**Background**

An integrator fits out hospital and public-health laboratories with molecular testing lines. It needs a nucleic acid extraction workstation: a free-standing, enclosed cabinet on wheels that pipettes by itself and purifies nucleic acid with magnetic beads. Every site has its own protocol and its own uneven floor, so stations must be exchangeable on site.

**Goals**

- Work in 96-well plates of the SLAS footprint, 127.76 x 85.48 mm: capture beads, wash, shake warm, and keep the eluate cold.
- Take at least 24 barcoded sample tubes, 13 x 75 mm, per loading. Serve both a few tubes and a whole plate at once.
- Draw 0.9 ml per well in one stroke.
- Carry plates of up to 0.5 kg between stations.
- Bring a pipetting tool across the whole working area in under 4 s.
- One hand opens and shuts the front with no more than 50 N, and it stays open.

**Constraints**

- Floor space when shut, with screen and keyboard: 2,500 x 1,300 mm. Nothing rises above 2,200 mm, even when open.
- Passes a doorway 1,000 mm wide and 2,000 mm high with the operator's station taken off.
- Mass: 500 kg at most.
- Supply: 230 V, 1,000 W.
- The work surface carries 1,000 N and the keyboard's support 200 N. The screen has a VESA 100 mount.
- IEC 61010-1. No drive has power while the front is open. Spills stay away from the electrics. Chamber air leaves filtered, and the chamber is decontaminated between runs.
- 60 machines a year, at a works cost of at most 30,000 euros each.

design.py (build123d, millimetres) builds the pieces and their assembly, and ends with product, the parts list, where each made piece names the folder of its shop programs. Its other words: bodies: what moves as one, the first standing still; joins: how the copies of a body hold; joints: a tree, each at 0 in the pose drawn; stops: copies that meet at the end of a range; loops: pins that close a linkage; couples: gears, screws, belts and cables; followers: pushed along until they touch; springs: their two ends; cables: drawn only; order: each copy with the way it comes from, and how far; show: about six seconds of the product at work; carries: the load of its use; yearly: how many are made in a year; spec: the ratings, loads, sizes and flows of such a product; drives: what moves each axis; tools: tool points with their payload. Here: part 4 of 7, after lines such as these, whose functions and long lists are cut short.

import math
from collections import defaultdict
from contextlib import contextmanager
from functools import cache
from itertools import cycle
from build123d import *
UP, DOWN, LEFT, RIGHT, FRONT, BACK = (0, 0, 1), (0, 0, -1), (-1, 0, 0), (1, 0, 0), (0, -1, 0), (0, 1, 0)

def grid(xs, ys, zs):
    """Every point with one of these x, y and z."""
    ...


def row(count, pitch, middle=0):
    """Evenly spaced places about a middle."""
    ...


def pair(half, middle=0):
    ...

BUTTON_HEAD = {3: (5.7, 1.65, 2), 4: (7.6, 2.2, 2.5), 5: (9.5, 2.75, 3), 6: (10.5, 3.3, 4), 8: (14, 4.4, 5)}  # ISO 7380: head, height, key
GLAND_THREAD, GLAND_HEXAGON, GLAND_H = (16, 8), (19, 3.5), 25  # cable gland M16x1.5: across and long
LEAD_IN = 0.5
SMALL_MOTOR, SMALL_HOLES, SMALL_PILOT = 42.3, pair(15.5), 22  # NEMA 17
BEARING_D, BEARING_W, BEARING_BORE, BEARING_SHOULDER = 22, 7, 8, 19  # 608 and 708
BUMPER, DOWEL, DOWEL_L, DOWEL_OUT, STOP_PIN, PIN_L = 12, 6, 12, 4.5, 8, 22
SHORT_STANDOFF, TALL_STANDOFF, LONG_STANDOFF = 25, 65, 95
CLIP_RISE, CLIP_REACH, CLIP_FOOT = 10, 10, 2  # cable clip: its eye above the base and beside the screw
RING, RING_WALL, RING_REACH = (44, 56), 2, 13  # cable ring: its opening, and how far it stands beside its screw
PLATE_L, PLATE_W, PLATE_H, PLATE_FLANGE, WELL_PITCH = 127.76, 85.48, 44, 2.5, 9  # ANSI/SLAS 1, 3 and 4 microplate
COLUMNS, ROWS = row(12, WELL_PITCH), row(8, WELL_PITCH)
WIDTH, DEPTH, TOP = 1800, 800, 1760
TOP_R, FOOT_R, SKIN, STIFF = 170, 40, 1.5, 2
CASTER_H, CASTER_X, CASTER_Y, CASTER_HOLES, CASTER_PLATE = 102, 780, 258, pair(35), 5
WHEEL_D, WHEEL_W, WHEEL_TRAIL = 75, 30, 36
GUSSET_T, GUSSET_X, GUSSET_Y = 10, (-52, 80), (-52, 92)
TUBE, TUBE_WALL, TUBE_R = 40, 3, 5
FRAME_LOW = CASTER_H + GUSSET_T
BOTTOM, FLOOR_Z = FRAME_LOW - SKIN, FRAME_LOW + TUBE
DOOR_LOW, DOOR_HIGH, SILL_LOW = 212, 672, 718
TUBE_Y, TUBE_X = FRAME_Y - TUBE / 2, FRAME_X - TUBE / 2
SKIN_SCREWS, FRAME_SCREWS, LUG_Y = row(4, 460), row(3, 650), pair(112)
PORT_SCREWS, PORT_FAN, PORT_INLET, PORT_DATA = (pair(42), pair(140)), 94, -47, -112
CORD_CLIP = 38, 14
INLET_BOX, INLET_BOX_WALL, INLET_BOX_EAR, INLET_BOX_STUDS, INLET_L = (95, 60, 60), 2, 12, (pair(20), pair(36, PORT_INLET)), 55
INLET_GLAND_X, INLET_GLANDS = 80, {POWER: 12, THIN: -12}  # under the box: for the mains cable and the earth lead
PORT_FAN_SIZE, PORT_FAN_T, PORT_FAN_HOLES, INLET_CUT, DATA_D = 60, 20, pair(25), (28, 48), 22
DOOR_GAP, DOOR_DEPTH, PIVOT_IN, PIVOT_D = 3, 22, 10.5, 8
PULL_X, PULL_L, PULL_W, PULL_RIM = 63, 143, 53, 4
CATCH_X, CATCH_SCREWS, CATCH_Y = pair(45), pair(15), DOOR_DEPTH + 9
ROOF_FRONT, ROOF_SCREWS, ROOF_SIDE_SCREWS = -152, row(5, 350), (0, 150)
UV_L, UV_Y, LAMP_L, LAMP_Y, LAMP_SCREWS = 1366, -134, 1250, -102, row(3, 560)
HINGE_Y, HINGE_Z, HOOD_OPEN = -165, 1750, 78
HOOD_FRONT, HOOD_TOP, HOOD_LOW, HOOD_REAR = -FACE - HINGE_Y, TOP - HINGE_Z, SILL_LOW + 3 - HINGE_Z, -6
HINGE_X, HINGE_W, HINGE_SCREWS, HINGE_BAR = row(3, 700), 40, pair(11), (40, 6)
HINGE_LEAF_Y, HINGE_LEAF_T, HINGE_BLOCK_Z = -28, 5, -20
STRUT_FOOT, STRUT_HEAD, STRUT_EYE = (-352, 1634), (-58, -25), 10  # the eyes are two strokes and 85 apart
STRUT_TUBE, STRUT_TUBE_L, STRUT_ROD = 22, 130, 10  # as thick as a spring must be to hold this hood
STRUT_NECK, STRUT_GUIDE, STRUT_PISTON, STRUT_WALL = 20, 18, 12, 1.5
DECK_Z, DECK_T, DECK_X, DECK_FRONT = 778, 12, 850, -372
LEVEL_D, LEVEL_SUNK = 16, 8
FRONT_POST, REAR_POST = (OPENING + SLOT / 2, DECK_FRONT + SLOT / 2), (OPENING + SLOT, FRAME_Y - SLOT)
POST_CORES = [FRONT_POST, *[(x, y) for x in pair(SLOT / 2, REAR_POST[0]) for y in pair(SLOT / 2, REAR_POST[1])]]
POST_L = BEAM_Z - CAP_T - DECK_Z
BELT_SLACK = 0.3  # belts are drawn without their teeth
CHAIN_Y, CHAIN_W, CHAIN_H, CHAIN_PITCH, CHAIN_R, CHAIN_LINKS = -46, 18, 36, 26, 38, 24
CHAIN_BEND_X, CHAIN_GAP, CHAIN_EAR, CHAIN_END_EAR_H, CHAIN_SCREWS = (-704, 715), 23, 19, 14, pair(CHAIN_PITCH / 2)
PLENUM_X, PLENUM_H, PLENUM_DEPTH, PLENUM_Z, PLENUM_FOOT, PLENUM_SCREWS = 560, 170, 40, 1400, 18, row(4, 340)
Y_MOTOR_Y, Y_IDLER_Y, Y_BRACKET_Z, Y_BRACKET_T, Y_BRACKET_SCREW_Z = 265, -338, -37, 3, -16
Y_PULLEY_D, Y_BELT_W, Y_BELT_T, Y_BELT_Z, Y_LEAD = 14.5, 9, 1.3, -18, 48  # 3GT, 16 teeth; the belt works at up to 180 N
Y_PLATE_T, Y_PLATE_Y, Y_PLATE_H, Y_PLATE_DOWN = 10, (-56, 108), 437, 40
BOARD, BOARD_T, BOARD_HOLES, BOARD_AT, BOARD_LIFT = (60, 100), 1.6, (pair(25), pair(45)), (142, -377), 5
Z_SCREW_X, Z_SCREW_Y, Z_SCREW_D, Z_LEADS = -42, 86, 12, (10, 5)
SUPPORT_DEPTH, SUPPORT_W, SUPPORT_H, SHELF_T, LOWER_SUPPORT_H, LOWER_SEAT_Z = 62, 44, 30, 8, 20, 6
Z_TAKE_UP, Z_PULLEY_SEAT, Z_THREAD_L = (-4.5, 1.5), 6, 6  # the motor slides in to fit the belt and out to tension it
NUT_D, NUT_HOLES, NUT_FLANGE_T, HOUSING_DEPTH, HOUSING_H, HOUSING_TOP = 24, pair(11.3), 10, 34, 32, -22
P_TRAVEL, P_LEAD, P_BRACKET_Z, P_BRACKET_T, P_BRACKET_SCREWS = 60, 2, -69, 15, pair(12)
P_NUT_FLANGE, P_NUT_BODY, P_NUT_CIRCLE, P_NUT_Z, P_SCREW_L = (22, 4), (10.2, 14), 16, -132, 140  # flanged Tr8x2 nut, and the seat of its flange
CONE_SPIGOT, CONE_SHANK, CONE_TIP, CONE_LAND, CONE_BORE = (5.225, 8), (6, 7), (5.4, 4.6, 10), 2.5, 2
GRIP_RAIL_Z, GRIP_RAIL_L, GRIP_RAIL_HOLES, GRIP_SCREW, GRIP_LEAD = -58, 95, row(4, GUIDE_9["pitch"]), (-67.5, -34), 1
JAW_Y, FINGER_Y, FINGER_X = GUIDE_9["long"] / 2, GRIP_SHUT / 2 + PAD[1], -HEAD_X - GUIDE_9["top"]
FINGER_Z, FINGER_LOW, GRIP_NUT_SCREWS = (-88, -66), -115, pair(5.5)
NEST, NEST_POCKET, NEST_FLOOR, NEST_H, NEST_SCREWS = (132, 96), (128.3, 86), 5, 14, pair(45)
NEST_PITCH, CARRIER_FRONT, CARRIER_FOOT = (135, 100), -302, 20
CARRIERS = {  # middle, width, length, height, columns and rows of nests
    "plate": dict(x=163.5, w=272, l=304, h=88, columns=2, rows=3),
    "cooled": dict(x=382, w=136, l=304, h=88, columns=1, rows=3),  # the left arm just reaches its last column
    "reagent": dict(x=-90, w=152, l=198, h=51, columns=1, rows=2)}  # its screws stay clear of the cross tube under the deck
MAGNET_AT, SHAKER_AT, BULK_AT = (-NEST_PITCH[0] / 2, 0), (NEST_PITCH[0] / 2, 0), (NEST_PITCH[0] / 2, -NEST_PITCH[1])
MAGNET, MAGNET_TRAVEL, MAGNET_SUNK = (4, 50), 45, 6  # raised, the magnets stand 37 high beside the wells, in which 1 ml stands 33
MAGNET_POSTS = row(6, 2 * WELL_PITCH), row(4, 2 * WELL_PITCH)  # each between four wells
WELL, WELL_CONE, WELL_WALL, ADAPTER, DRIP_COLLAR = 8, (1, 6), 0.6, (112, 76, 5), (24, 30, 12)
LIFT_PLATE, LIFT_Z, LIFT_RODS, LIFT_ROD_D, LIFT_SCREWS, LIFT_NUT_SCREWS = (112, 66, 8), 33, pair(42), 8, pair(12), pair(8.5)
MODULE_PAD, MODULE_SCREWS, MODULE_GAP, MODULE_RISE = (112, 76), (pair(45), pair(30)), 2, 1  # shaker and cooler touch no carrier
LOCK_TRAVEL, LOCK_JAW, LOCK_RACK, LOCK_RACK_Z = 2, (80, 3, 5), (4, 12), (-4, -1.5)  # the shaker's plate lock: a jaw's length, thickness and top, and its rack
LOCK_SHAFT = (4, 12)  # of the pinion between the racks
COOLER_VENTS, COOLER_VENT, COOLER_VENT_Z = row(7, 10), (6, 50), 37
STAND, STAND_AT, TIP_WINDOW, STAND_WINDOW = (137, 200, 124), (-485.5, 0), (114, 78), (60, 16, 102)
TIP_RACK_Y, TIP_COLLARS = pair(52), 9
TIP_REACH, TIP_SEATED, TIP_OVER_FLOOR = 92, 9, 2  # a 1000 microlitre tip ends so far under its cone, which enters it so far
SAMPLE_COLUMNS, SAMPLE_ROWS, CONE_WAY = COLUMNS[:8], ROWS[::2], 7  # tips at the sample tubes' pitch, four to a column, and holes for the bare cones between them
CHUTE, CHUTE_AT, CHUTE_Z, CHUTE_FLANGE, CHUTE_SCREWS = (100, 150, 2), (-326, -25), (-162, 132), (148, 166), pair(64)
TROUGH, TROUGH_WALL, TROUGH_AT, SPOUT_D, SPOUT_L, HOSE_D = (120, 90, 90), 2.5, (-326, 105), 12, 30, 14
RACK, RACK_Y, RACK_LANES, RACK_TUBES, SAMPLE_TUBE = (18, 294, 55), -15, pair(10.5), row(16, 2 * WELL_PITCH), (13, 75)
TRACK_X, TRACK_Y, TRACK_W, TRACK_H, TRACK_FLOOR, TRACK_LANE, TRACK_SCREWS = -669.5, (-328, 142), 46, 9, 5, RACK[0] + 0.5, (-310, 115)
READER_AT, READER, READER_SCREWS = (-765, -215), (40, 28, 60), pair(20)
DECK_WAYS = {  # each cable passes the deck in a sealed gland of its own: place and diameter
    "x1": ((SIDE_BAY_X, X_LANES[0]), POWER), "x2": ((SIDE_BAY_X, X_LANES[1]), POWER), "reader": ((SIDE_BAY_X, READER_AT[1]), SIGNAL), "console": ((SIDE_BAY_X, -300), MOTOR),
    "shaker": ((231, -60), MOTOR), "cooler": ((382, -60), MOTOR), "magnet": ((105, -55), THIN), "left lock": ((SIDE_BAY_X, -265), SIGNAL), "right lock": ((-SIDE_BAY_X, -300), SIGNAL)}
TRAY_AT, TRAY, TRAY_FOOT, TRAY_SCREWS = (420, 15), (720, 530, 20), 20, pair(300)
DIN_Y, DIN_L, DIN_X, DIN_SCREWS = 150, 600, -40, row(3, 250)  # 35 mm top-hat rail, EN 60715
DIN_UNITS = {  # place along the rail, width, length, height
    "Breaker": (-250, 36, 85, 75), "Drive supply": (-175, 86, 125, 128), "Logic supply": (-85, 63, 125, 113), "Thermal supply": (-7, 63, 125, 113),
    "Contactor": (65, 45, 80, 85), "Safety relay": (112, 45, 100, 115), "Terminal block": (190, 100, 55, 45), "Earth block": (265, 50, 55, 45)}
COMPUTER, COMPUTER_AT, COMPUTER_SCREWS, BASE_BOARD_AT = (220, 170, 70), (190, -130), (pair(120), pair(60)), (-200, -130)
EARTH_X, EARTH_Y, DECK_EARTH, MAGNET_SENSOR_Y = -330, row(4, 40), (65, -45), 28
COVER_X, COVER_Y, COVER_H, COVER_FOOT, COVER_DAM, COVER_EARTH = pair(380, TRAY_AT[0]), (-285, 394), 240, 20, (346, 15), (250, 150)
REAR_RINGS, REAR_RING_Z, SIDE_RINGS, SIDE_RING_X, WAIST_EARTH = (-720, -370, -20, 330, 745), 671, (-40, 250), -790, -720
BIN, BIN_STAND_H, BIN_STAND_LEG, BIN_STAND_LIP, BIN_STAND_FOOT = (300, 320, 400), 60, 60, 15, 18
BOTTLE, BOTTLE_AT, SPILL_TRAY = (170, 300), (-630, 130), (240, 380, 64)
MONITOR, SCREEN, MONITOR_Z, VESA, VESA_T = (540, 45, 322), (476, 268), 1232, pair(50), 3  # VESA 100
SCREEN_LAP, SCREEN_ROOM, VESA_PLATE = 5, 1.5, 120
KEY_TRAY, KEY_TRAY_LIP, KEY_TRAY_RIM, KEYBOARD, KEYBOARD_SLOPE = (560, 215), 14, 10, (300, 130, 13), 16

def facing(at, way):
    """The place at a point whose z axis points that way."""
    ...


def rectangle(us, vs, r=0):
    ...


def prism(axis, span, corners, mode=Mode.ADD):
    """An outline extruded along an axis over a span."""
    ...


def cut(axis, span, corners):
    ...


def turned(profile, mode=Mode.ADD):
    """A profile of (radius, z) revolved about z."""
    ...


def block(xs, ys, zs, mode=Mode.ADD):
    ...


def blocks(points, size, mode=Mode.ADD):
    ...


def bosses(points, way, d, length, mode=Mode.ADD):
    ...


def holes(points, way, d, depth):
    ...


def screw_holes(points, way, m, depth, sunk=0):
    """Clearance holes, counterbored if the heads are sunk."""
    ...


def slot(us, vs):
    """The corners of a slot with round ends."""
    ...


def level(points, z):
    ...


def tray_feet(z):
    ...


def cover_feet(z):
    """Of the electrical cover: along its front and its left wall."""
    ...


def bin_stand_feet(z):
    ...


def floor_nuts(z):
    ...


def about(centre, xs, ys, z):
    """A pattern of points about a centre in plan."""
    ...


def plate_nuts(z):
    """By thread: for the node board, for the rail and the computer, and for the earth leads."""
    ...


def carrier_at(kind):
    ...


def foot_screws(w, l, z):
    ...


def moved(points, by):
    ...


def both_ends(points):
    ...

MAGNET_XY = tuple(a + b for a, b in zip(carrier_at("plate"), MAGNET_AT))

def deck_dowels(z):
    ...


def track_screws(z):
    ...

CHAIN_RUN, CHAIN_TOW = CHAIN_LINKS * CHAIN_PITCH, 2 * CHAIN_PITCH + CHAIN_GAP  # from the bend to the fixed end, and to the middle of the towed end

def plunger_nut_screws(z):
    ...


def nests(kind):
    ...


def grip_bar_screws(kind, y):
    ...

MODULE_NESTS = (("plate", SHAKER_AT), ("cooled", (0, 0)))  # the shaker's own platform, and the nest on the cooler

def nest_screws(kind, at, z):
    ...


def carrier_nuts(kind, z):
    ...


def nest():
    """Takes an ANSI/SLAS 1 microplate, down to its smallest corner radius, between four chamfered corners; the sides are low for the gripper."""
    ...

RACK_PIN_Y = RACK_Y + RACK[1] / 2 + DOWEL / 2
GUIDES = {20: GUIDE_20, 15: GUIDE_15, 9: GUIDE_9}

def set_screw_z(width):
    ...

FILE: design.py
@cache
def make_belt(centres, d, width, t, slack=BELT_SLACK):
    """Along x from the first pulley; its clamped run lies toward -y."""
    r = d / 2 + slack
    with BuildPart() as part:
        prism("z", pair(width / 2), slot((-r - slack - t, centres + r + slack + t), pair(r + t, slack)))
        cut("z", pair(width / 2), slot((-r - slack, centres + r + slack), pair(r, slack)))
    return part.part


@cache
def make_belt_clamp(length, height, t, belt_w, belt_t, along, grip, m):
    """Lies on z = 0 over a belt that runs along x."""
    with BuildPart() as part:
        prism("z", (0, t), rectangle(pair(length / 2), pair(height / 2), 2))
        block(pair(length), pair(belt_w / 2 + 0.2), (0, belt_t), Mode.SUBTRACT)
        screw_holes(grid(pair(along), pair(grip), 0), UP, m, t)
    return part.part


Y_IDLER_H, Y_IDLER_W = 24, Y_BELT_W + 3


@cache
def make_y_idler_sleeve():
    low, high = pair(Y_IDLER_W / 2 + 0.1, Y_BELT_Z - Y_BRACKET_Z - Y_BRACKET_T)
    with BuildPart() as part:
        turned([(2.6, 0), (5, 0), (5, low), (3.5, low), (3.5, high), (5, high), (5, Y_IDLER_H), (2.6, Y_IDLER_H)])
    return part.part


@cache
def make_y_idler_wheel():
    r, z = Y_PULLEY_D / 2, Y_IDLER_W / 2
    with BuildPart() as part:
        turned([(3.55, -z), (r + 2, -z), (r + 2, 1 - z), (r, 1 - z), (r, z - 1), (r + 2, z - 1), (r + 2, z), (3.55, z)])
    return part.part


Z_SCREW_LOW = LOWER_SEAT_Z + BEARING_W - Y_PLATE_H


@cache
def make_ball_screw():
    """With the standard end for an 8 mm fixed support, from the top: 6 mm pulley seat with a flat, over which the lock nut passes, M8x1 thread,
    journal, ball track, floating journal."""
    r, tight, big, neck = BEARING_BORE / 2, (BEARING_BORE + 0.008) / 2, Z_SCREW_D / 2, Z_PULLEY_SEAT / 2
    with BuildPart() as part:
        turned([(0, Z_SCREW_LOW - 8), (r - LEAD_IN, Z_SCREW_LOW - 8), (tight, Z_SCREW_LOW - 7.5), (tight, Z_SCREW_LOW), (big, Z_SCREW_LOW), (big, -2 * BEARING_W),
                (r, -2 * BEARING_W), (r, Z_THREAD_L - LEAD_IN), (r - LEAD_IN, Z_THREAD_L), (neck, Z_THREAD_L), (neck, 25.5), (neck - LEAD_IN, 26), (0, 26)])
        block((neck - 0.5, big), pair(big), (Z_THREAD_L + 1, 26), Mode.SUBTRACT)
    return part.part


@cache
def make_ball_nut():
    with BuildPart() as part:
        bosses([(0, 0, 0)], DOWN, 40, NUT_FLANGE_T)
        block(pair(15), pair(25), (-NUT_FLANGE_T, 0), Mode.INTERSECT)
        bosses([(0, 0, 0)], UP, NUT_D - 0.04, 28)
        holes([(0, 0, 28)], DOWN, Z_SCREW_D + 0.1, 40)
        screw_holes(grid(NUT_HOLES, NUT_HOLES, 0), DOWN, 4, NUT_FLANGE_T)
    return part.part


@cache
def make_plunger_nut():
    with BuildPart() as part:
        bosses([(0, 0, 0)], UP, *P_NUT_FLANGE)
        bosses([(0, 0, 0)], DOWN, *P_NUT_BODY)
        holes([(0, 0, -P_NUT_BODY[1])], UP, 8.1, P_NUT_BODY[1] + P_NUT_FLANGE[1])
        screw_holes(plunger_nut_screws(0), UP, 3, P_NUT_FLANGE[1])
    return part.part


GRIP_NUT_X = FINGER_X - GRIP_SCREW[0]


@cache
def make_gripper_nut():
    with BuildPart() as part:
        Box(-2 * GRIP_NUT_X, 14, 18)
        holes([(0, -7, 0)], BACK, 5.1, 14)
        holes(grid(GRIP_NUT_X, 0, GRIP_NUT_SCREWS), RIGHT, 3, -2 * GRIP_NUT_X)
    return part.part


@cache
def make_lift_nut():
    with BuildPart() as part:
        turned([(4.05, 0), (12, 0), (12, -3.5), (5.1, -3.5), (5.1, -15), (4.05, -15)])
        holes(grid(LIFT_NUT_SCREWS, 0, 0), DOWN, 3, 3.5)
    return part.part


@cache
def make_ball_bushing():
    with BuildPart() as part:
        turned([(LIFT_ROD_D / 2 + 0.03, 0), (16, 0), (16, 5), (7.5, 5), (7.5, LIFT_Z), (LIFT_ROD_D / 2 + 0.03, LIFT_Z)])
        screw_holes(grid(0, LIFT_SCREWS, 0), UP, 3, 5)
    return part.part


@cache
def make_bar_magnet():
    with BuildPart() as part:
        bosses([(0, 0, 0)], UP, *MAGNET)
    return part.part


SENSOR_H = 8


@cache
def make_home_sensor(reach):
    """It looks up, so far beside its screw."""
    with BuildPart() as part:
        prism("z", (0, SENSOR_H), rectangle((-6, reach + 5), pair(5), 1))
        screw_holes([(0, 0, 0)], UP, 3, SENSOR_H)
        holes([(reach, 0, SENSOR_H)], DOWN, 4, 0.5)
    return part.part


def chain_links(links):
    """Links lying on their side along x, about the origin: two side bands, and two crossbars to each link."""
    middles, w, h = row(links, CHAIN_PITCH), CHAIN_W / 2, CHAIN_H / 2
    blocks(grid(0, 0, pair(h - 2.5)), (links * CHAIN_PITCH, CHAIN_W - 3, 3))
    blocks(grid(middles, 0, pair(h - 2)), (CHAIN_PITCH - 4, CHAIN_W, 4))
    blocks(grid(middles, pair(w - 1), 0), (12, 2, CHAIN_H))


def chain_ears(x, y, height):
    """Two mounting ears behind the links about a place."""
    blocks(about((x, y), CHAIN_SCREWS, (CHAIN_W / 2 + CHAIN_EAR + 5) / 2, 0), (12, CHAIN_EAR + 5 - CHAIN_W / 2, height))
    screw_holes(about((x, y), CHAIN_SCREWS, CHAIN_EAR, -height / 2), UP, 4, height)


@cache
def make_drag_chain():
    """About its bend: screwed down at the far end of its long run only, and free from there on."""
    w, h, r = CHAIN_W / 2, CHAIN_H / 2, CHAIN_R
    with BuildPart() as part:
        for links, y in ((CHAIN_LINKS, -r), (1, r)):
            with Locations((-links * CHAIN_PITCH / 2, y, 0)):
                chain_links(links)
        with BuildSketch(Plane.YZ) as bands, Locations(*[(-r, z) for z in pair(h - 2.5)]):
            Rectangle(CHAIN_W - 3, 3)
        revolve(bands.sketch, Axis.Z, 180)
        with PolarLocations(r, 5, start_angle=-72, angular_range=180):
            blocks(grid(0, 0, pair(h - 2)), (CHAIN_W, CHAIN_PITCH - 10, 4))
            blocks(grid(pair(w - 1), 0, 0), (2, 8, CHAIN_H))
        chain_ears(CHAIN_PITCH - CHAIN_RUN, -r, CHAIN_H)
    return part.part


@cache
def make_chain_end():
    """The towed end of the chain; the inner bands of the next link reach on toward +x."""
    with BuildPart() as part:
        chain_links(2)
        blocks(grid(CHAIN_PITCH + CHAIN_GAP / 2, 0, pair(CHAIN_H / 2 - 5.2)), (CHAIN_GAP + 6, CHAIN_W - 6, 2))
        blocks(grid(CHAIN_PITCH - 2, 0, pair(CHAIN_H / 2 - 4.5)), (2, CHAIN_W - 6, 2))
        chain_ears(0, 0, CHAIN_END_EAR_H)
    return part.part


@cache
def make_hinge_block():
    half, rear = HINGE_W / 2, ROOF_FRONT - HINGE_Y
    with BuildPart() as part:
        block(pair(half), (-4, rear), (HINGE_BLOCK_Z - 10, HINGE_BLOCK_Z + 8))
        for span in ((-half, -7.2), (7.2, half)):
            block(span, pair(4), (HINGE_BLOCK_Z, 0))
            bosses([(span[0], 0, 0)], RIGHT, 9, span[1] - span[0])
        bosses([(-half, 0, 0)], RIGHT, 5, HINGE_W)
        screw_holes(grid(HINGE_SCREWS, -4, HINGE_BLOCK_Z), BACK, 5, rear + 4, sunk=5)
    return part.part


@cache
def make_hinge_leaf():
    top = -HINGE_BAR[1] / 2
    with BuildPart() as part:
        block(pair(HINGE_W / 2), (HINGE_LEAF_Y - 12, HOOD_REAR), (top - HINGE_LEAF_T, top))
        block(pair(7), (HOOD_REAR - 2, -1), (top - HINGE_LEAF_T, top))
        block(pair(7), (HOOD_REAR + 0.5, -1), (top, 0))
        bosses([(-7, 0, 0)], RIGHT, 9, 14)
        holes([(-7, 0, 0)], RIGHT, 5.1, 14)
        screw_holes(grid(HINGE_SCREWS, HINGE_LEAF_Y, top), DOWN, 5, HINGE_LEAF_T)
    return part.part


HOOD = Location((0, HINGE_Y, HINGE_Z), (-HOOD_OPEN, 0, 0))
STRUT_TOP = (HOOD * Pos(0, *STRUT_HEAD)).position
STRUT_L = (STRUT_TOP - Vector(0, *STRUT_FOOT)).length
STRUT_SHUT = math.dist((HINGE_Y + STRUT_HEAD[0], HINGE_Z + STRUT_HEAD[1]), STRUT_FOOT)


def strut_eye(z):
    bosses([(0.2 - STRUT_EYE / 2, 0, z)], RIGHT, 14, STRUT_EYE - 0.4)
    holes([(-STRUT_EYE, 0, z)], RIGHT, PIVOT_D + 0.04, 2 * STRUT_EYE)

@cache
def make_gas_spring_tube():
    """From its eye on the gantry, along z; the rod's guide and seal fill its far end."""
    r, bore, rod, guide = STRUT_TUBE / 2, STRUT_TUBE / 2 - STRUT_WALL, STRUT_ROD / 2 + 0.05, STRUT_TUBE_L - STRUT_GUIDE
    with BuildPart() as part:
        turned([(0, 3), (4, 3), (4, STRUT_NECK), (r, STRUT_NECK, 4), (r, STRUT_TUBE_L, 2), (rod, STRUT_TUBE_L), (rod, guide), (bore, guide), (bore, STRUT_NECK + 3), (0, STRUT_NECK + 3)])
        strut_eye(0)
    return part.part


@cache
def make_gas_spring_rod():
    r, piston, guide, neck = STRUT_ROD / 2, STRUT_TUBE / 2 - STRUT_WALL - 0.05, STRUT_TUBE_L - STRUT_GUIDE, STRUT_L - STRUT_NECK
    with BuildPart() as part:
        turned([(0, guide - STRUT_PISTON), (piston, guide - STRUT_PISTON), (piston, guide), (r, guide), (r, neck), (4, neck), (4, STRUT_L - 3), (0, STRUT_L - 3)])
        strut_eye(STRUT_L)
    return part.part


@cache
def make_door_pull():
    """Snaps into the door; its rim lies on y = 0."""
    x, z = PULL_W / 2, PULL_L / 2
    with BuildPart() as part:
        prism("y", (-1.5, 0), slot(pair(x), pair(z)))
        prism("y", (0, 16), slot(pair(x - PULL_RIM - 0.1), pair(z - PULL_RIM - 0.1)))
        cut("y", (-1.5, 14.5), slot(pair(x - PULL_RIM - 1.6), pair(z - PULL_RIM - 1.6)))
        for side in (-1, 1):
            prism("z", pair(15), [(side * (x - PULL_RIM - 0.5), SKIN), (side * (x - PULL_RIM + 0.5), SKIN), (side * (x - PULL_RIM - 0.5), SKIN + 6)])
    return part.part


@cache
def make_door_catch():
    with BuildPart() as part:
        block(pair(10), pair(9), (0, 13))
        block(pair(20), pair(6), (0, 2))
        screw_holes(grid(CATCH_SCREWS, 0, 0), UP, 3, 2)
    return part.part


@cache
def make_button_body(d, collar, depth, wide):
    """A panel control: collar in front of z = 0, contact block and clamp behind the sheet."""
    with BuildPart() as part:
        turned([(d / 2 - 3, 0), (d / 2 - 3, 3), (collar / 2 - 1, 3), (collar / 2, 2), (collar / 2, 0), (d / 2, 0), (d / 2, -SKIN), (d / 2 + 0.6, -SKIN),
                (d / 2, -SKIN - 4), (wide / 2, -SKIN - 4), (wide / 2, -depth), (0, -depth), (0, 0)])
    return part.part


@cache
def make_button_cap(d, head, height):
    with BuildPart() as part:
        turned([(0, 0), (d / 2 - 3.1, 0), (d / 2 - 3.1, height * 0.55), (head / 2, height * 0.6), (head / 2, height, height * 0.3), (0, height)])
    return part.part


@cache
def make_mains_inlet():
    w, h = (v / 2 - 0.1 for v in INLET_CUT)
    with BuildPart() as part:
        prism("z", (0, 3), rectangle(pair(w + 3), pair(h + 3), 2))
        prism("z", (-INLET_L, 0), rectangle(pair(w), pair(h), 1))
        for side in (-1, 1):
            prism("y", pair(8), [(side * (w - 0.5), -SKIN), (side * (w + 0.6), -SKIN), (side * (w - 0.5), -SKIN - 6)])
        cut("z", (-13, 3), [(-12, -20), (12, -20), (12, -8), (7, -3), (-7, -3), (-12, -8)])
        blocks([(-7, -14, -7), (7, -14, -7), (0, -10, -7)], (2, 4, 12))
        block(pair(9), (6, 19), (3, 6))  # rocker
    return part.part


@cache
def make_cord_clip():
    """The inlet's spring clip for the plug, folded flat across it."""
    (x, y), flange = CORD_CLIP, INLET_CUT[0] / 2 + 3
    half = [(flange - 4, 0), (x - 4, -y), (x, 4 - y), (flange + 3, 2), (x, y), (x - 4, y + 4), (flange - 4, 4)]
    with BuildPart() as part:
        prism("z", (3, 4), half + [(-u, v) for u, v in half[::-1]])
        bosses(grid(pair(x - 4), (4 - y, y), 0), UP, 3, 3)
    return part.part


def inlet_glands(z):
    return grid(INLET_GLAND_X, INLET_GLANDS.values(), z)


@cache
def make_inlet_box():
    """Shuts the inlet's terminals in, against fingers and drips: its open side lies on the panel on a gasket, and the cables leave by its floor."""
    (depth, w, h), wall, (ys, zs) = INLET_BOX, INLET_BOX_WALL, INLET_BOX_STUDS
    with BuildPart() as part:
        prism("x", (0, depth), rectangle(pair(w / 2), pair(h / 2), 2 * wall))
        prism("x", (0, wall), rectangle(pair(w / 2), pair(h / 2 + INLET_BOX_EAR), 2 * wall))
        cut("x", (0, depth - wall), rectangle(pair(w / 2 - wall), pair(h / 2 - wall), wall))
        block((2 * INLET_GLAND_X - depth, depth), pair(w / 2 - 2 * wall), (-h / 2, GLAND_THREAD[1] - h / 2))
        holes(inlet_glands(-h / 2), UP, *GLAND_THREAD)
        screw_holes(grid(0, ys, [z - PORT_INLET for z in zs]), RIGHT, 3, wall)
    return part.part


@cache
def make_fan(size, t, half_holes, sunk):
    with BuildPart() as part:
        prism("z", (0, t), rectangle(pair(size / 2), pair(size / 2), 5))
        holes([(0, 0, 0)], UP, size - 5, t)
        bosses([(0, 0, 2)], UP, 0.38 * size, t - 2)
        blocks([(0, 0, t - 1)], (size - 2, 4, 2))
        with Locations((0, 0, t / 2 - 1)), PolarLocations(0.31 * size, 7):
            Box(0.28 * size, 1.2, t - 8, rotation=(50, 0, 0))
        screw_holes(grid(pair(half_holes), pair(half_holes), t), DOWN, 3, t, sunk)
    return part.part


@cache
def make_hepa_filter():
    """With the 3 mm foam gasket on each face squeezed to 2 mm."""
    x, z, d = PLENUM_X - SKIN, PLENUM_H / 2 - SKIN, PLENUM_DEPTH - SKIN
    with BuildPart() as part:
        prism("x", pair(x - 1.6), rectangle((0, d), pair(z), 1.6))
        block(pair(x - 12), (24, d), pair(z - 10), Mode.SUBTRACT)
        block(pair(x - 12), (0, 2), pair(z - 10), Mode.SUBTRACT)
    return part.part


@cache
def make_lamp_batten(length, drop, d):
    """Screwed up against z = 0, with a lamp holder at each end."""
    with BuildPart() as part:
        block(pair(length / 2), pair(11), (-2, 0))
        for side in (-1, 1):
            prism("x", pair(7, side * (length / 2 - 7)), [(-d / 2, -2), (-d / 2, -drop - d / 2, d / 2), (d / 2, -drop - d / 2, d / 2), (d / 2, -2)])
        screw_holes(grid(LAMP_SCREWS, 0, 0), DOWN, 4, 2)
    return part.part


@cache
def make_lamp_tube(length, d):
    with BuildPart() as part:
        bosses([(14 - length / 2, 0, 0)], RIGHT, d, length - 28)
    return part.part


@cache
def make_din_rail():
    with BuildPart() as part:
        prism("x", pair(DIN_L / 2), [(-13.5, 0), (13.5, 0), (13.5, 6.5), (17.5, 6.5), (17.5, 7.5), (12.5, 7.5), (12.5, 1),
                                     (-12.5, 1), (-12.5, 7.5), (-17.5, 7.5), (-17.5, 6.5), (-13.5, 6.5)])
        screw_holes(grid(DIN_SCREWS, 0, 0), UP, 4, 1)
    return part.part


@cache
def make_din_unit(name):
    """Snaps on the rail; a row of terminals on each shoulder."""
    _, w, l, h = DIN_UNITS[name]
    with BuildPart() as part:
        prism("x", pair(w / 2), [(-l / 2, 3), (-17, 3), (-17, 6.5), (-17.6, 6.5), (-17.6, 7.5), (17.6, 7.5), (17.6, 6.5), (17, 6.5), (17, 3), (l / 2, 3),
                                 (l / 2, h - 12), (l / 2 - 14, h - 12), (l / 2 - 14, h), (14 - l / 2, h), (14 - l / 2, h - 12), (-l / 2, h - 12)])
        holes(grid(row(w // 10, 8), pair(l / 2 - 7), h - 12), DOWN, 4.5, 3)
    return part.part


@cache
def make_computer():
    w, l, h = COMPUTER
    with BuildPart() as part:
        block(pair(w / 2), pair(l / 2), (0, h))
        block(pair(w / 2 + 18), pair(l / 2 - 10), (0, 3))
        blocks(grid(row(20, 10), 0, h), (5, l, 24), Mode.SUBTRACT)
        blocks(grid(row(6, 30), l / 2, 25), (16, 12, 12), Mode.SUBTRACT)
        screw_holes(grid(*COMPUTER_SCREWS, 0), UP, 4, 3)
    return part.part


@cache
def make_ring_terminal(m):
    with BuildPart() as part:
        prism("z", (0, 1), slot((-m, 16), pair(m)))
        screw_holes([(0, 0, 0)], UP, m, 1)
    return part.part


@cache
def make_monitor():
    """Its back lies on y = 0."""
    w, d, h = MONITOR
    with BuildPart() as part:
        prism("y", (-d, -d + 20), rectangle(pair(w / 2), pair(h / 2), 3))
        prism("y", (-d + 20, 0), rectangle(pair(w / 2 - 40), pair(h / 2 - 40), 12))
        block(pair(SCREEN[0] / 2), (-d, -d + 2), pair(SCREEN[1] / 2), Mode.SUBTRACT)
        block(pair(SCREEN[0] / 2 + SCREEN_LAP + SCREEN_ROOM), (-d + 2, -d + 5), pair(SCREEN[1] / 2 + SCREEN_LAP + SCREEN_ROOM), Mode.SUBTRACT)
        holes(grid(VESA, 0, VESA), FRONT, 4, 8)
    return part.part


@cache
def make_screen():
    with BuildPart() as part:
        block(pair(SCREEN[0] / 2 + SCREEN_LAP), (2 - MONITOR[1], 5 - MONITOR[1]), pair(SCREEN[1] / 2 + SCREEN_LAP))
    return part.part


@cache
def make_keyboard():
    w, l, h = KEYBOARD
    with BuildPart() as part:
        prism("y", pair(l / 2), [(-w / 2 - KEYBOARD_SLOPE, 0), (w / 2 + KEYBOARD_SLOPE, 0), (w / 2, h - 2, 5), (-w / 2, h - 2, 5)])
        blocks(grid(row(15, 19), row(6, 19), h - 1), (16, 16, 2))
    return part.part


MODULE_H = CARRIERS["plate"]["h"] + MODULE_RISE


LOCK_EDGE = PLATE_W / 2 + LOCK_TRAVEL  # where an open jaw's bevel has the height of the plate's flange
LOCK_BACK, LOCK_LUG = LOCK_EDGE + LOCK_JAW[1], (20, 26)


@cache
def make_shaker():
    """From the underside of its platform, which has a nest's corners and a jaw in each long side. The orbit is not drawn."""
    (_, rack), zs = LOCK_RACK, (NEST_FLOOR + LOCK_RACK_Z[0], NEST_FLOOR + LOCK_RACK_Z[1] + 0.1)
    with BuildPart() as part:
        nest()
        prism("z", (-MODULE_H, 0), rectangle(pair(MODULE_PAD[0] / 2), pair(MODULE_PAD[1] / 2), 3))
        block(pair(rack + 0.05), pair(NEST[1] / 2), zs, Mode.SUBTRACT)
        for s in (-1, 1):
            block(pair(LOCK_JAW[0] / 2 + 0.2), (s * (PLATE_W / 2 - 1), s * NEST[1]), (zs[0], NEST_H), Mode.SUBTRACT)
            block((s * rack, s * (rack + 4.1)), (s * (LOCK_LUG[0] - LOCK_TRAVEL - 1), s * LOCK_LUG[1]), zs, Mode.SUBTRACT)
        holes([(0, 0, zs[0])], DOWN, LOCK_SHAFT[0] + 0.1, LOCK_SHAFT[1])
        holes(grid(NEST_SCREWS, 0, NEST_FLOOR), DOWN, 3, 10)
        holes(grid(*MODULE_SCREWS, -MODULE_H), UP, 4, 8)
    return part.part


@cache
def make_lock_pinion():
    """From the platform's floor. Its teeth and those of the racks are not drawn."""
    low, high = LOCK_RACK_Z
    with BuildPart() as part:
        bosses([(0, 0, low)], UP, 2 * LOCK_RACK[0] - 0.1, high - low)
        bosses([(0, 0, low)], DOWN, *LOCK_SHAFT)
    return part.part


@cache
def make_lock_jaw():
    """The rear one, open, from the platform's floor. Its bevel rides onto the plate's flange and wedges it down."""
    (length, _, top), low = LOCK_JAW, LOCK_RACK_Z[0]
    with BuildPart() as part:
        prism("x", pair(length / 2), [(LOCK_BACK, low), (LOCK_BACK, top), (LOCK_EDGE, top), (LOCK_EDGE - 1.25, top - 1.25), (LOCK_EDGE - 1.25, PLATE_FLANGE + 0.5),
                                      (LOCK_EDGE + 0.5, PLATE_FLANGE - 0.2), (LOCK_EDGE + 0.5, low)])
        block(LOCK_RACK, (-10, LOCK_BACK), LOCK_RACK_Z)
        block((LOCK_RACK[1], LOCK_RACK[1] + 4), LOCK_LUG, LOCK_RACK_Z)
    return part.part


@cache
def make_cooler():
    """Stands on the deck: a fan at the left blows along the fins to the carrier's right wall; above them the Peltier stack in its insulation."""
    wall, fins = CARRIERS["cooled"]["w"] / 2 - STIFF - 1, pair(COOLER_VENT[1] / 2, COOLER_VENT_Z)
    with BuildPart() as part:
        block((-52, wall), pair(40), (0, fins[1] + 4))
        blocks(grid((wall - 32) / 2, row(9, 8), COOLER_VENT_Z), (wall + 32, 5, COOLER_VENT[1]), Mode.SUBTRACT)
        holes([(-52, 0, COOLER_VENT_Z)], RIGHT, COOLER_VENT[1], 20)
        block(pair(50), pair(34), (fins[1] + 4, MODULE_H - 10))
        prism("z", (MODULE_H - 10, MODULE_H), rectangle(pair(MODULE_PAD[0] / 2), pair(MODULE_PAD[1] / 2), 3))  # cold plate
        holes(grid(NEST_SCREWS, 0, MODULE_H), DOWN, 3, 10)
        holes(grid(*MODULE_SCREWS, 0), UP, 4, 8)
    return part.part


def well_cones(z, wider=0, mode=Mode.ADD):
    """The conical bottoms of 96 deep wells, from a plate's underside at z."""
    low, high = WELL_CONE
    with Locations(*grid(COLUMNS, ROWS, z + low)):
        Cone(1 + wider, WELL / 2 + wider, high - low, align=(Align.CENTER, Align.CENTER, Align.MIN), mode=mode)


@cache
def make_thermal_adapter():
    """Lies in a nest, inside the plate's skirt, and touches the bottom of every well."""
    w, l, h = ADAPTER
    with BuildPart() as part:
        prism("z", (0, h), rectangle(pair(w / 2), pair(l / 2), 3))
        well_cones(0, 0.02, Mode.SUBTRACT)
        holes(grid(NEST_SCREWS, 0, h), DOWN, BUTTON_HEAD[3][0] + 0.1, 2)
        screw_holes(grid(NEST_SCREWS, 0, h), DOWN, 3, h)
    return part.part


@cache
def make_flanged_unit(size, half_screws, m):
    """A small bought housing with a foot at each end of y."""
    w, l, h = size
    with BuildPart() as part:
        prism("z", (0, h), rectangle(pair(w / 2), pair(l / 2), 1))
        block(pair(w / 2), pair(half_screws + m + 1), (0, 3))
        screw_holes(grid(0, pair(half_screws), 0), UP, m, 3)
    return part.part


def microplate(h):
    prism("z", (0, PLATE_FLANGE), rectangle(pair(PLATE_L / 2), pair(PLATE_W / 2), 3.2))
    prism("z", (PLATE_FLANGE, h), rectangle(pair(58), pair(40), 2))


@cache
def make_deep_well_plate():
    """Round 1.4 ml wells with conical bottoms, which hang free from the top inside the skirt, so that the magnets rise between them."""
    high = WELL_CONE[1]
    with BuildPart() as part:
        microplate(PLATE_H)
        block(pair(57), pair(39), (0, PLATE_H - 2), Mode.SUBTRACT)
        bosses(grid(COLUMNS, ROWS, high), UP, WELL, PLATE_H - high)
        well_cones(0)
        holes(grid(COLUMNS, ROWS, high + WELL_WALL), UP, WELL - 2 * WELL_WALL, PLATE_H)
        well_cones(WELL_WALL, -WELL_WALL, Mode.SUBTRACT)
    return part.part


@cache
def make_bulk_reservoir():
    """One trough under all 96 tips."""
    with BuildPart() as part:
        microplate(PLATE_H)
        cut("z", (2, PLATE_H), rectangle(pair(56.5), pair(38.5), 1))
    return part.part


@cache
def make_tip_box():
    with BuildPart() as part:
        microplate(PLATE_H - 4)
        bosses(grid(COLUMNS, ROWS, PLATE_H - 4), UP, 7, 4)
        holes(grid(COLUMNS, ROWS, PLATE_H), DOWN, CONE_TIP[0], 12)
    return part.part


def tip_rack(tips):
    prism("z", (0, 3), rectangle(pair(PLATE_L / 2), pair(PLATE_W / 2), 3.2))
    prism("z", (-4, 0), rectangle(pair(TIP_WINDOW[0] / 2 - 0.2), pair(TIP_WINDOW[1] / 2 - 0.2), 2))
    with Locations(*level(tips, -4)):
        Cone(0.6, 3.5, TIP_REACH + TIP_SEATED - TIP_COLLARS - 4, align=(Align.CENTER, Align.CENTER, Align.MAX))
    bosses(level(tips, 3), UP, 7, TIP_COLLARS - 3)
    holes(level(tips, TIP_COLLARS), DOWN, CONE_TIP[0], 12)


@cache
def make_tip_rack():
    with BuildPart() as part:
        tip_rack([(x, y) for x in COLUMNS for y in ROWS])
    return part.part


@cache
def make_sample_tip_rack():
    """For the eight channels. Eight columns hold a tip in every second row, one for each of the 32 tubes; four are full, for reagents."""
    empty = [(x, y) for x in SAMPLE_COLUMNS for y in ROWS if y not in SAMPLE_ROWS]
    with BuildPart() as part:
        tip_rack([(x, y) for x in COLUMNS for y in ROWS if (x, y) not in empty])
        holes(level(empty, 3), DOWN, CONE_WAY, 7)
    return part.part


@cache
def make_reservoir():
    with BuildPart() as part:
        prism("z", (0, PLATE_FLANGE), rectangle(pair(PLATE_L / 2), pair(PLATE_W / 2), 3.2))
        prism("z", (PLATE_FLANGE, 50), rectangle(pair(55), pair(39), 3))
        blocks(grid(row(3, 36), 0, 30), (33, 74, 44), Mode.SUBTRACT)
    return part.part


@cache
def make_sample_tube():
    r, h = SAMPLE_TUBE[0] / 2, SAMPLE_TUBE[1]
    with BuildPart() as part:
        turned([(0, 0), (r, 0, 5), (r, h), (r - 1, h), (r - 1, 1, 4), (0, 1)])
    return part.part


@cache
def make_waste_bin():
    """Shut but for the drop opening, which stands 2 mm under the chute."""
    w, l, h = BIN
    with BuildPart() as part:
        prism("z", (0, h), rectangle(pair(w / 2), pair(l / 2), 20))
        cut("z", (2, h - 2), rectangle(pair(w / 2 - 2), pair(l / 2 - 2), 18))
        cut("z", (h - 2, h), rectangle(pair(CHUTE[0] / 2), pair(CHUTE[1] / 2), 4))
    return part.part


@cache
def make_spill_tray():
    w, l, h = SPILL_TRAY
    with BuildPart() as part:
        prism("z", (0, h), rectangle(pair(w / 2), pair(l / 2), 20))
        cut("z", (2, h), rectangle(pair(w / 2 - 2), pair(l / 2 - 2), 18))
    return part.part


CAP_FITTINGS = 24  # the vent filter and the float switch stand so far from the hose


@cache
def make_waste_bottle():
    """Its cap has the hose's coupling in the middle, a vent filter on the right, and a float switch on the left."""
    r, h, neck = BOTTLE[0] / 2, BOTTLE[1], 40
    with BuildPart() as part:
        turned([(0, 0), (r, 0, 10), (r, h - 70, 20), (neck, h - 25), (neck + 3, h - 25), (neck + 3, h), (5, h), (5, h + 20), (3.5, h + 20), (3.5, h - 3),
                (neck - 2, h - 3), (neck - 2, h - 26), (r - 2, h - 71, 18), (r - 2, 2, 8), (0, 2)])
        bosses([(CAP_FITTINGS, 0, h)], UP, 26, 10)
        holes([(CAP_FITTINGS, 0, h - 3)], UP, 6, 11)
        bosses([(-CAP_FITTINGS, 0, h + 8)], DOWN, 8, 90)
        bosses([(-CAP_FITTINGS, 0, h - 78)], UP, 20, 20)
    return part.part


# ================================================================ Fitting, in the order of assembly

places, bodies, joins = defaultdict(list), defaultdict(list), []
step_lists, stations = [[]], [(Location(), "frame")]
HERE = Location()


@contextmanager
def on(datum=HERE, body=None):
    """What follows is placed from this datum, and moves with this body."""
    stations.append((stations[-1][0] * datum, body or stations[-1][1]))
    yield
    stations.pop()


def point(at):
    return [round(v, 4) for v in (stations[-1][0] * Pos(*at)).position]


def heading(way):
    return [round(v, 6) for v in (stations[-1][0] * Pos(*way)).position - stations[-1][0].position]


def lying(at, along, up):
    return Location(Plane(origin=at, x_dir=along, z_dir=up))


def copies(piece, at=HERE, body=None):
    names = []
    for place in at if isinstance(at, list) else [at]:
        places[piece].append(stations[-1][0] * (place if isinstance(place, Location) else Pos(*place)))
        names.append(f"{piece}-{len(places[piece])}")
    bodies[body or stations[-1][1]] += names
    return names


def step(names, way, travel):
    step_lists[-1].append({"put": list(names), "from": heading(way), "travel": travel})
    return names


def by_way_of(*moves):
    """The last step's way in goes on outward by these moves, each (way, travel)."""
    last = step_lists[-1][-1]
    legs = [(last.pop("from"), last.pop("travel")), *[(heading(way), travel) for way, travel in moves]]
    last["path"] = [[round(v * travel, 3) for v in way] for way, travel in legs]


def put(piece, at=HERE, way=UP, travel=60, body=None, **joined):
    """Brings copies to their places from one side; weld=, glue=, press= and the like name what each is joined to."""
    names = step(copies(piece, at, body), way, travel)
    for how, others in joined.items():
        joins.extend([name, other, how] for name in names for other in others)
    return names


def put_unit(way, travel, *parts):
    """The parts of one bought unit, each (piece, place) or (piece, place, body)."""
    return step([name for part in parts for name in copies(*part)], way, travel)


def put_belt(piece, at):
    """An endless belt is slipped over its pulleys; "wound" is the nearest word."""
    step_lists[-1].append({"put": (names := copies(piece, at)), "in_place": "wound"})
    return names[0]


def drive_in(piece, points, way, travel, body=None):
    back = tuple(-v for v in way)
    return put(piece, [facing(p, back) for p in points], back, travel, body)


def cap_screws(m, length, points, way):
    return drive_in(f"Cap screw M{m}x{length}", points, way, length + 2)


def button_screws(m, length, points, way):
    return drive_in(f"Button screw M{m}x{length}", points, way, length + 2)


def clinch_nuts(m, points, way, sheet, hard=False):
    """Pressed in after coating; their bodies stand this way on the sheet. Stainless sheet takes hard ones."""
    put(f"Hard clinch nut M{m}" if hard else f"Clinch nut M{m}", [facing(p, way) for p in points], way, 4, press=sheet)


def clinch_studs(m, length, points, way, sheet):
    """Their heads lie flush at the points."""
    put(f"Clinch stud M{m}x{length}", [facing(p, way) for p in points], tuple(-v for v in way), length + 2, press=sheet)


def rivet_nuts(m, points, way, tube):
    """Upset behind the wall by the setting tool; "crimp" is the nearest word."""
    put(f"Rivet nut M{m}", [facing(p, way) for p in points], way, 15, crimp=[tube])


def lock_nuts(m, points, way, travel=12):
    put(f"Lock nut M{m}", [facing(p, way) for p in points], way, travel)


def fit_terminal(piece, m, length, at, along, up):
    """A ring terminal under a screw of its own, on bare metal."""
    with on(lying(at, along, up)):
        put(piece, HERE, UP, 10)
        button_screws(m, length, [(0, 0, 1)], DOWN)


def fit_stud_terminal(at, along, up, sheet):
    """An earth stud, pressed in from behind the sheet's face at this place, with its ring terminal and nut."""
    with on(lying(at, along, up)):
        clinch_studs(4, 10, [(0, 0, -SKIN)], UP, sheet)
        put("Earth lug M4", HERE, UP, 12)
        lock_nuts(4, [(0, 0, 1)], UP)


def fit_clip(at, along, up, length=8):
    with on(lying(at, along, up)):
        put("Cable clip", HERE, UP, 12)
        button_screws(4, length, [(0, 0, CLIP_FOOT)], DOWN)


@contextmanager
def group(name, way, travel):
    """Built aside, and then brought in as one."""
    step_lists.append([])
    yield
    steps = step_lists.pop()
    step_lists[-1].append({"group": name, "steps": steps})
    step(["@" + name], way, travel)


def fit_pulley(piece, at, width, bore, m, way, body):
    """A pulley on its shaft, locked by a set screw with threadlocker on the flat."""
    with on(Pos(*at), body):
        pulley = put(piece, HERE, way, 40)[0]
        drive_in(f"Set screw M{m}x{m + 1}", [(bore / 2 - 0.5 + m + 1, 0, set_screw_z(width))], LEFT, 14)
    return pulley


def fit_sensor(at, along, up, piece="Home sensor"):
    with on(lying(at, along, up)):
        put(piece, HERE, UP, 12)
        cap_screws(3, 14, [(0, 0, SENSOR_H)], DOWN)


def fit_board(at):
    with on(at):
        put("Board spacer", grid(*BOARD_HOLES, 0), UP, 20)
        put("Node board", Pos(0, 0, BOARD_LIFT), UP, 20)
        cap_screws(3, 12, grid(*BOARD_HOLES, BOARD_LIFT + BOARD_T), DOWN)


def fit_rails(piece, size, middles, along, screws, length):
    """Miniature rails on a face that looks to the left."""
    g = GUIDES[size]
    put(piece, [lying(at, along, LEFT) for at in middles], LEFT, 30)
    cap_screws(3, length, [(x - g["h"] + g["sunk"], y, z) for x, y, z in screws], RIGHT)


joints, stops, loops, couples, followers, springs, drives, tools = [], [], [], [], [], [], [], []


def joint(name, kind, parent, child, at, axis, ends=None, **more):
    joints.append({"name": name, "type": kind, "on": parent, "moves": child, "at": point(at), "axis": heading(axis), **({"range": list(ends)} if ends else {}), **more})


def stop(name, at, *between):
    stops.append({"joint": name, "at": at, "between": list(between)})


def drive(name, by, torque, lead, speed, efficiency=0.9, **more):
    """A stepper gives 60% of its holding torque (N m) running; lead is the travel in mm for one turn."""
    peak = 2000 * math.pi * torque * efficiency / lead
    drives.append({"joint": name, "by": list(by), "rated": round(0.6 * peak), "peak": round(peak), "speed": speed, **more})


def fit_base():
    low, high = FRAME_LOW + TUBE / 2, SILL_LOW + TUBE / 2
    long = put("Long tube", grid(0, pair(TUBE_Y), low))
    cross = put("Cross tube", grid((-TUBE_X, 0, TUBE_X), 0, low), weld=long)
    corners = [(sx, sy) for sx in (-1, 1) for sy in (-1, 1)]
    for sx, sy in corners:
        put("Gusset", lying((sx * CASTER_X, sy * CASTER_Y, CASTER_H + GUSSET_T / 2), (sx, 0, 0), (0, 0, sx * sy)), DOWN, weld=[long[sy > 0], cross[1 + sx]])
    posts = [put("Upright", lying((sx * TUBE_X, sy * TUBE_Y, FLOOR_Z), (sx, 0, 0), UP), weld=[long[sy > 0]])[0] for sx, sy in corners]
    upper = [put("Long tube", (0, y, high), weld=posts[k::2])[0] for k, y in enumerate(pair(TUBE_Y))]
    upper_cross = put("Cross tube", [Location((x, 0, high), (0, 180, 0)) for x in (-TUBE_X, 0, TUBE_X)], weld=upper)
    for z, tubes in ((low, long), (high, upper)):
        for y, tube in zip(pair(TUBE_Y), tubes):
            rivet_nuts(5, grid(SKIN_SCREWS, y, z - TUBE / 2), DOWN, tube)
            rivet_nuts(6, grid(FRAME_SCREWS, y, z + TUBE / 2), UP, tube)
    for side in (-1, 1):
        rivet_nuts(6, grid(side * TUBE_X, LUG_Y, FLOOR_Z), UP, cross[1 + side])
        rivet_nuts(6, grid(side * TUBE_X, LUG_Y, SILL_LOW), DOWN, upper_cross[1 + side])
    rivet_nuts(6, [(0, LUG_Y[1], SILL_LOW)], DOWN, upper_cross[1])
    fit_terminal("Earth lug M6", 6, 14, (0, LUG_Y[1], SILL_LOW), RIGHT, DOWN)
    for sx, sy in corners:
        with on(Location((sx * CASTER_X, sy * CASTER_Y, 0), (0, 0, 90 - 90 * sy))):
            put_unit(DOWN, 40, ("Caster", HERE), ("Caster wheel", facing((0, WHEEL_TRAIL, WHEEL_D / 2), RIGHT)))
            cap_screws(8, 16, grid(CASTER_HOLES, CASTER_HOLES, CASTER_H - CASTER_PLATE), UP)
    with group("floor", UP, 10):
        floor = put("Floor", (0, 0, FLOOR_Z))
        clinch_nuts(4, floor_nuts(FLOOR_Z), DOWN, floor)
    by_way_of((FRONT, DEPTH))
    button_screws(6, 16, grid(FRAME_SCREWS, pair(TUBE_Y), FLOOR_Z + STIFF), DOWN)
    with on(Pos(*TRAY_AT, FLOOR_Z + STIFF)):
        top = TRAY[2]
        with group("electrics", UP, 20):
            plate = put("Electrical plate")
            for m, points in plate_nuts(top - STIFF).items():
                clinch_nuts(m, points, DOWN, plate)
            rail = put("DIN rail", (DIN_X, DIN_Y, top))
            button_screws(4, 6, about((DIN_X, DIN_Y), DIN_SCREWS, 0, top + 1), DOWN)
            for name, (x, *_) in DIN_UNITS.items():
                put(name, (DIN_X + x, DIN_Y, top), UP, 140, snap=rail)
            put("Computer", (*COMPUTER_AT, top))
            button_screws(4, 8, about(COMPUTER_AT, *COMPUTER_SCREWS, top + 3), DOWN)
            fit_board(Pos(*BASE_BOARD_AT, top))
            for at in grid(EARTH_X, EARTH_Y, top):
                fit_terminal("Earth lug M5", 5, 8, at, RIGHT, UP)
        by_way_of((FRONT, DEPTH))
        button_screws(4, 6, tray_feet(STIFF), DOWN)
    with on(Pos(0, 0, FLOOR_Z + STIFF)):
        with group("electrical cover", UP, 200):
            fit_stud_terminal((COVER_X[0] + SKIN, *COVER_EARTH), FRONT, RIGHT, put("Electrical cover"))
        by_way_of((FRONT, DEPTH))
        button_screws(4, 6, cover_feet(SKIN), DOWN)
        put("Bin stand", (*CHUTE_AT, 0))
        button_screws(4, 6, moved(bin_stand_feet(STIFF), CHUTE_AT), DOWN)
    return floor


def fit_magnet():
    with on(Pos(*MAGNET_XY, 0)):
        face = Pos(0, 0, -DECK_T)
        case, screw = put_unit(DOWN, 120, ("Lift motor", face), ("Lift screw", face, "lift screw"))
        button_screws(3, 16, grid(SMALL_HOLES, SMALL_HOLES, 0), DOWN)
        put("Drip collar", HERE, UP, 90, glue=["Deck-1"])  # bedded in silicone
        nut = put("Lift nut", (0, 0, LIFT_Z), UP, 60, "magnet")[0]
        bushes = put("Ball bushing", grid(LIFT_RODS, 0, 0))
        cap_screws(3, 12, grid(LIFT_RODS, LIFT_SCREWS, 5), DOWN)
        fit_sensor((0, MAGNET_SENSOR_Y, 0), RIGHT, UP)
        top = LIFT_Z + LIFT_PLATE[2]
        with on(body="magnet"):
            with group("magnet plate", UP, 100):
                plate = put("Magnet plate", (0, 0, LIFT_Z))
                put("Guide rod", [facing(p, DOWN) for p in grid(LIFT_RODS, 0, top)], DOWN, 20, press=plate)
                put("Bar magnet", grid(*MAGNET_POSTS, top - MAGNET_SUNK), glue=plate)  # held upright in a jig, all with north to the rear
            cap_screws(3, 8, grid(LIFT_NUT_SCREWS, 0, top - 3.5), DOWN)
        joint("magnet", "slide", "frame", "magnet", (LIFT_RODS[0], 0, LIFT_Z / 2), UP, (0, MAGNET_TRAVEL))
        joint("lift screw", "hinge", "frame", "lift screw", (0, 0, -DECK_T), UP)
    couples.append({"follows": "lift screw", "drive": "magnet", "ratio": -360 / P_LEAD, "between": [screw, nut], "unit": True})
    stop("magnet", 0, plate[0], bushes[0])
    stop("magnet", MAGNET_TRAVEL, plate[0], "Plate carrier-1")
    drive("magnet", (case, screw), 0.4, P_LEAD, 10, 0.3)


def fit_foot_nuts(w, l, sheet):
    for end in (-1, 1):
        clinch_nuts(4, [at for at in foot_screws(w, l, STIFF) if at[1] * end > 0], UP, sheet, hard=True)
        by_way_of(((0, -end, 0), CARRIER_FOOT), (DOWN, 20))


def fit_shaker():
    """From the deck under its middle; it drops through its carrier's window."""
    floor = Pos(0, 0, MODULE_H + NEST_FLOOR)
    shaker, pinion, rear, front = put_unit(UP, MODULE_H + 30, ("Heated shaker", (0, 0, MODULE_H)), ("Lock pinion", floor, "lock pinion"),
                                           ("Lock jaw", floor, "rear lock jaw"), ("Lock jaw", floor * Rot(0, 0, 180), "front lock jaw"))
    button_screws(4, 18, grid(*MODULE_SCREWS, -DECK_T), UP)
    for name, body, s in (("plate lock", "rear lock jaw", 1), ("front lock jaw", "front lock jaw", -1)):
        joint(name, "slide", "frame", body, (s * sum(LOCK_RACK) / 2, s * LOCK_LUG[0], floor.position.Z + sum(LOCK_RACK_Z) / 2), (0, -s, 0), (0, LOCK_TRAVEL))
    joint("lock pinion", "hinge", "frame", "lock pinion", (0, 0, floor.position.Z + LOCK_RACK_Z[0]), DOWN)
    couples.append({"follows": "lock pinion", "drive": "plate lock", "ratio": math.degrees(1 / LOCK_RACK[0]), "between": [pinion, rear], "unit": True})
    couples.append({"follows": "front lock jaw", "drive": "lock pinion", "ratio": math.radians(LOCK_RACK[0]), "between": [front, pinion], "unit": True})
    stop("plate lock", 0, rear, shaker)
    drives.append({"joint": "plate lock", "by": [shaker, pinion], "rated": 20, "peak": 30, "speed": 4})
    return [shaker]

def fit_carriers():
    put("Cooler", (*carrier_at("cooled"), 0), UP, 100)
    button_screws(4, 18, about(carrier_at("cooled"), *MODULE_SCREWS, -DECK_T), UP)
    seats = {}
    for kind, c in CARRIERS.items():
        with on(Pos(*carrier_at(kind), 0)):
            with group(f"{kind} carrier", UP, 120):
                sheet = put(f"{kind.title()} carrier")
                clinch_nuts(3, carrier_nuts(kind, c["h"] - STIFF), DOWN, sheet, hard=True)
                fit_foot_nuts(c["w"], c["l"], sheet)
                put(f"{kind.title()} carrier grip", (0, -c["l"] / 2, 0), FRONT)
                button_screws(4, 10, grip_bar_screws(kind, STIFF - c["l"] / 2), FRONT)
                by_way_of((BACK, 20), (DOWN, 60))
            button_screws(4, 18, foot_screws(c["w"], c["l"], -DECK_T), UP)
            for at in nests(kind):
                thermal, shaken = (kind, at) in MODULE_NESTS, (kind, at) == ("plate", SHAKER_AT)
                z = c["h"] + MODULE_RISE * thermal
                if shaken:
                    with on(Pos(*at, 0)):
                        nest = fit_shaker()
                else:
                    nest = put("Magnet nest" if (kind, at) == ("plate", MAGNET_AT) else "Nest", (*at, z), UP, 30)
                if thermal:
                    put("Thermal adapter", (*at, z + NEST_FLOOR), UP, 30)
                button_screws(3, 10 if shaken else 16 if thermal else 8, nest_screws(kind, at, z + NEST_FLOOR + ADAPTER[2] * thermal - 2), DOWN)
                seats[kind, at] = nest, stations[-1][0] * Pos(*at, z + NEST_FLOOR)
    with on(Pos(*STAND_AT, 0)):
        with group("tip stand", UP, 140):
            fit_foot_nuts(*STAND[:2], put("Tip stand"))
        button_screws(4, 18, foot_screws(*STAND[:2], -DECK_T), UP)
    with on(Pos(*CHUTE_AT, 0)):
        with group("chute", UP, 200):
            put("Chute flange", HERE, UP, 150, weld=put("Tip chute"))
        button_screws(4, 10, grid(CHUTE_SCREWS, 0, STIFF), DOWN)
    put("Waste trough", (*TROUGH_AT, 0), glue=["Deck-1"])  # bedded in silicone
    with on(Pos(TRACK_X, 0, 0)):
        with group("sample track", UP, 40):
            track_pins = put("Dowel", grid(RACK_LANES, RACK_PIN_Y, 0), UP, 20, press=put("Sample track"))
        button_screws(3, 10, track_screws(TRACK_FLOOR - 2), DOWN)
    put("Barcode reader", (*READER_AT, 0))
    button_screws(4, 10, about(READER_AT, 0, READER_SCREWS, 3), DOWN)
    return seats, track_pins


def fit_deck():
    with group("deck", UP, 160):
        deck = put("Deck")
        put("Levelling insert", grid(FRAME_SCREWS, pair(TUBE_Y), 0), UP, 25)
        for at, d in DECK_WAYS.values():
            drive_in(f"Gland {d}", [(*at, 0)], DOWN, 20)
        put("Dowel", deck_dowels(DOWEL_OUT - DOWEL_L), UP, 20, press=deck)
        put("Front post", both_ends([(*FRONT_POST, POST_L / 2)]))
        put("Rear post", both_ends([(*REAR_POST, POST_L / 2)]))
        button_screws(8, 30, both_ends(level(POST_CORES, -DECK_T)), UP)
        fit_terminal("Earth lug M5", 5, 10, (*DECK_EARTH, -DECK_T), RIGHT, DOWN)
        with on(Pos(SIDE_RING_X, 0, -DECK_T)):
            drive_in("Tall standoff", grid(0, SIDE_RINGS, 0), UP, 12)
            put("Cable ring", [lying(at, BACK, DOWN) for at in grid(0, SIDE_RINGS, -TALL_STANDOFF)], DOWN, 20)
            button_screws(4, 8, grid(0, SIDE_RINGS, -TALL_STANDOFF - RING_WALL), UP)
        fit_magnet()
        stations_on_deck = fit_carriers()
    cap_screws(6, 25, grid(FRAME_SCREWS, pair(TUBE_Y), -LEVEL_SUNK), DOWN)
    return stations_on_deck
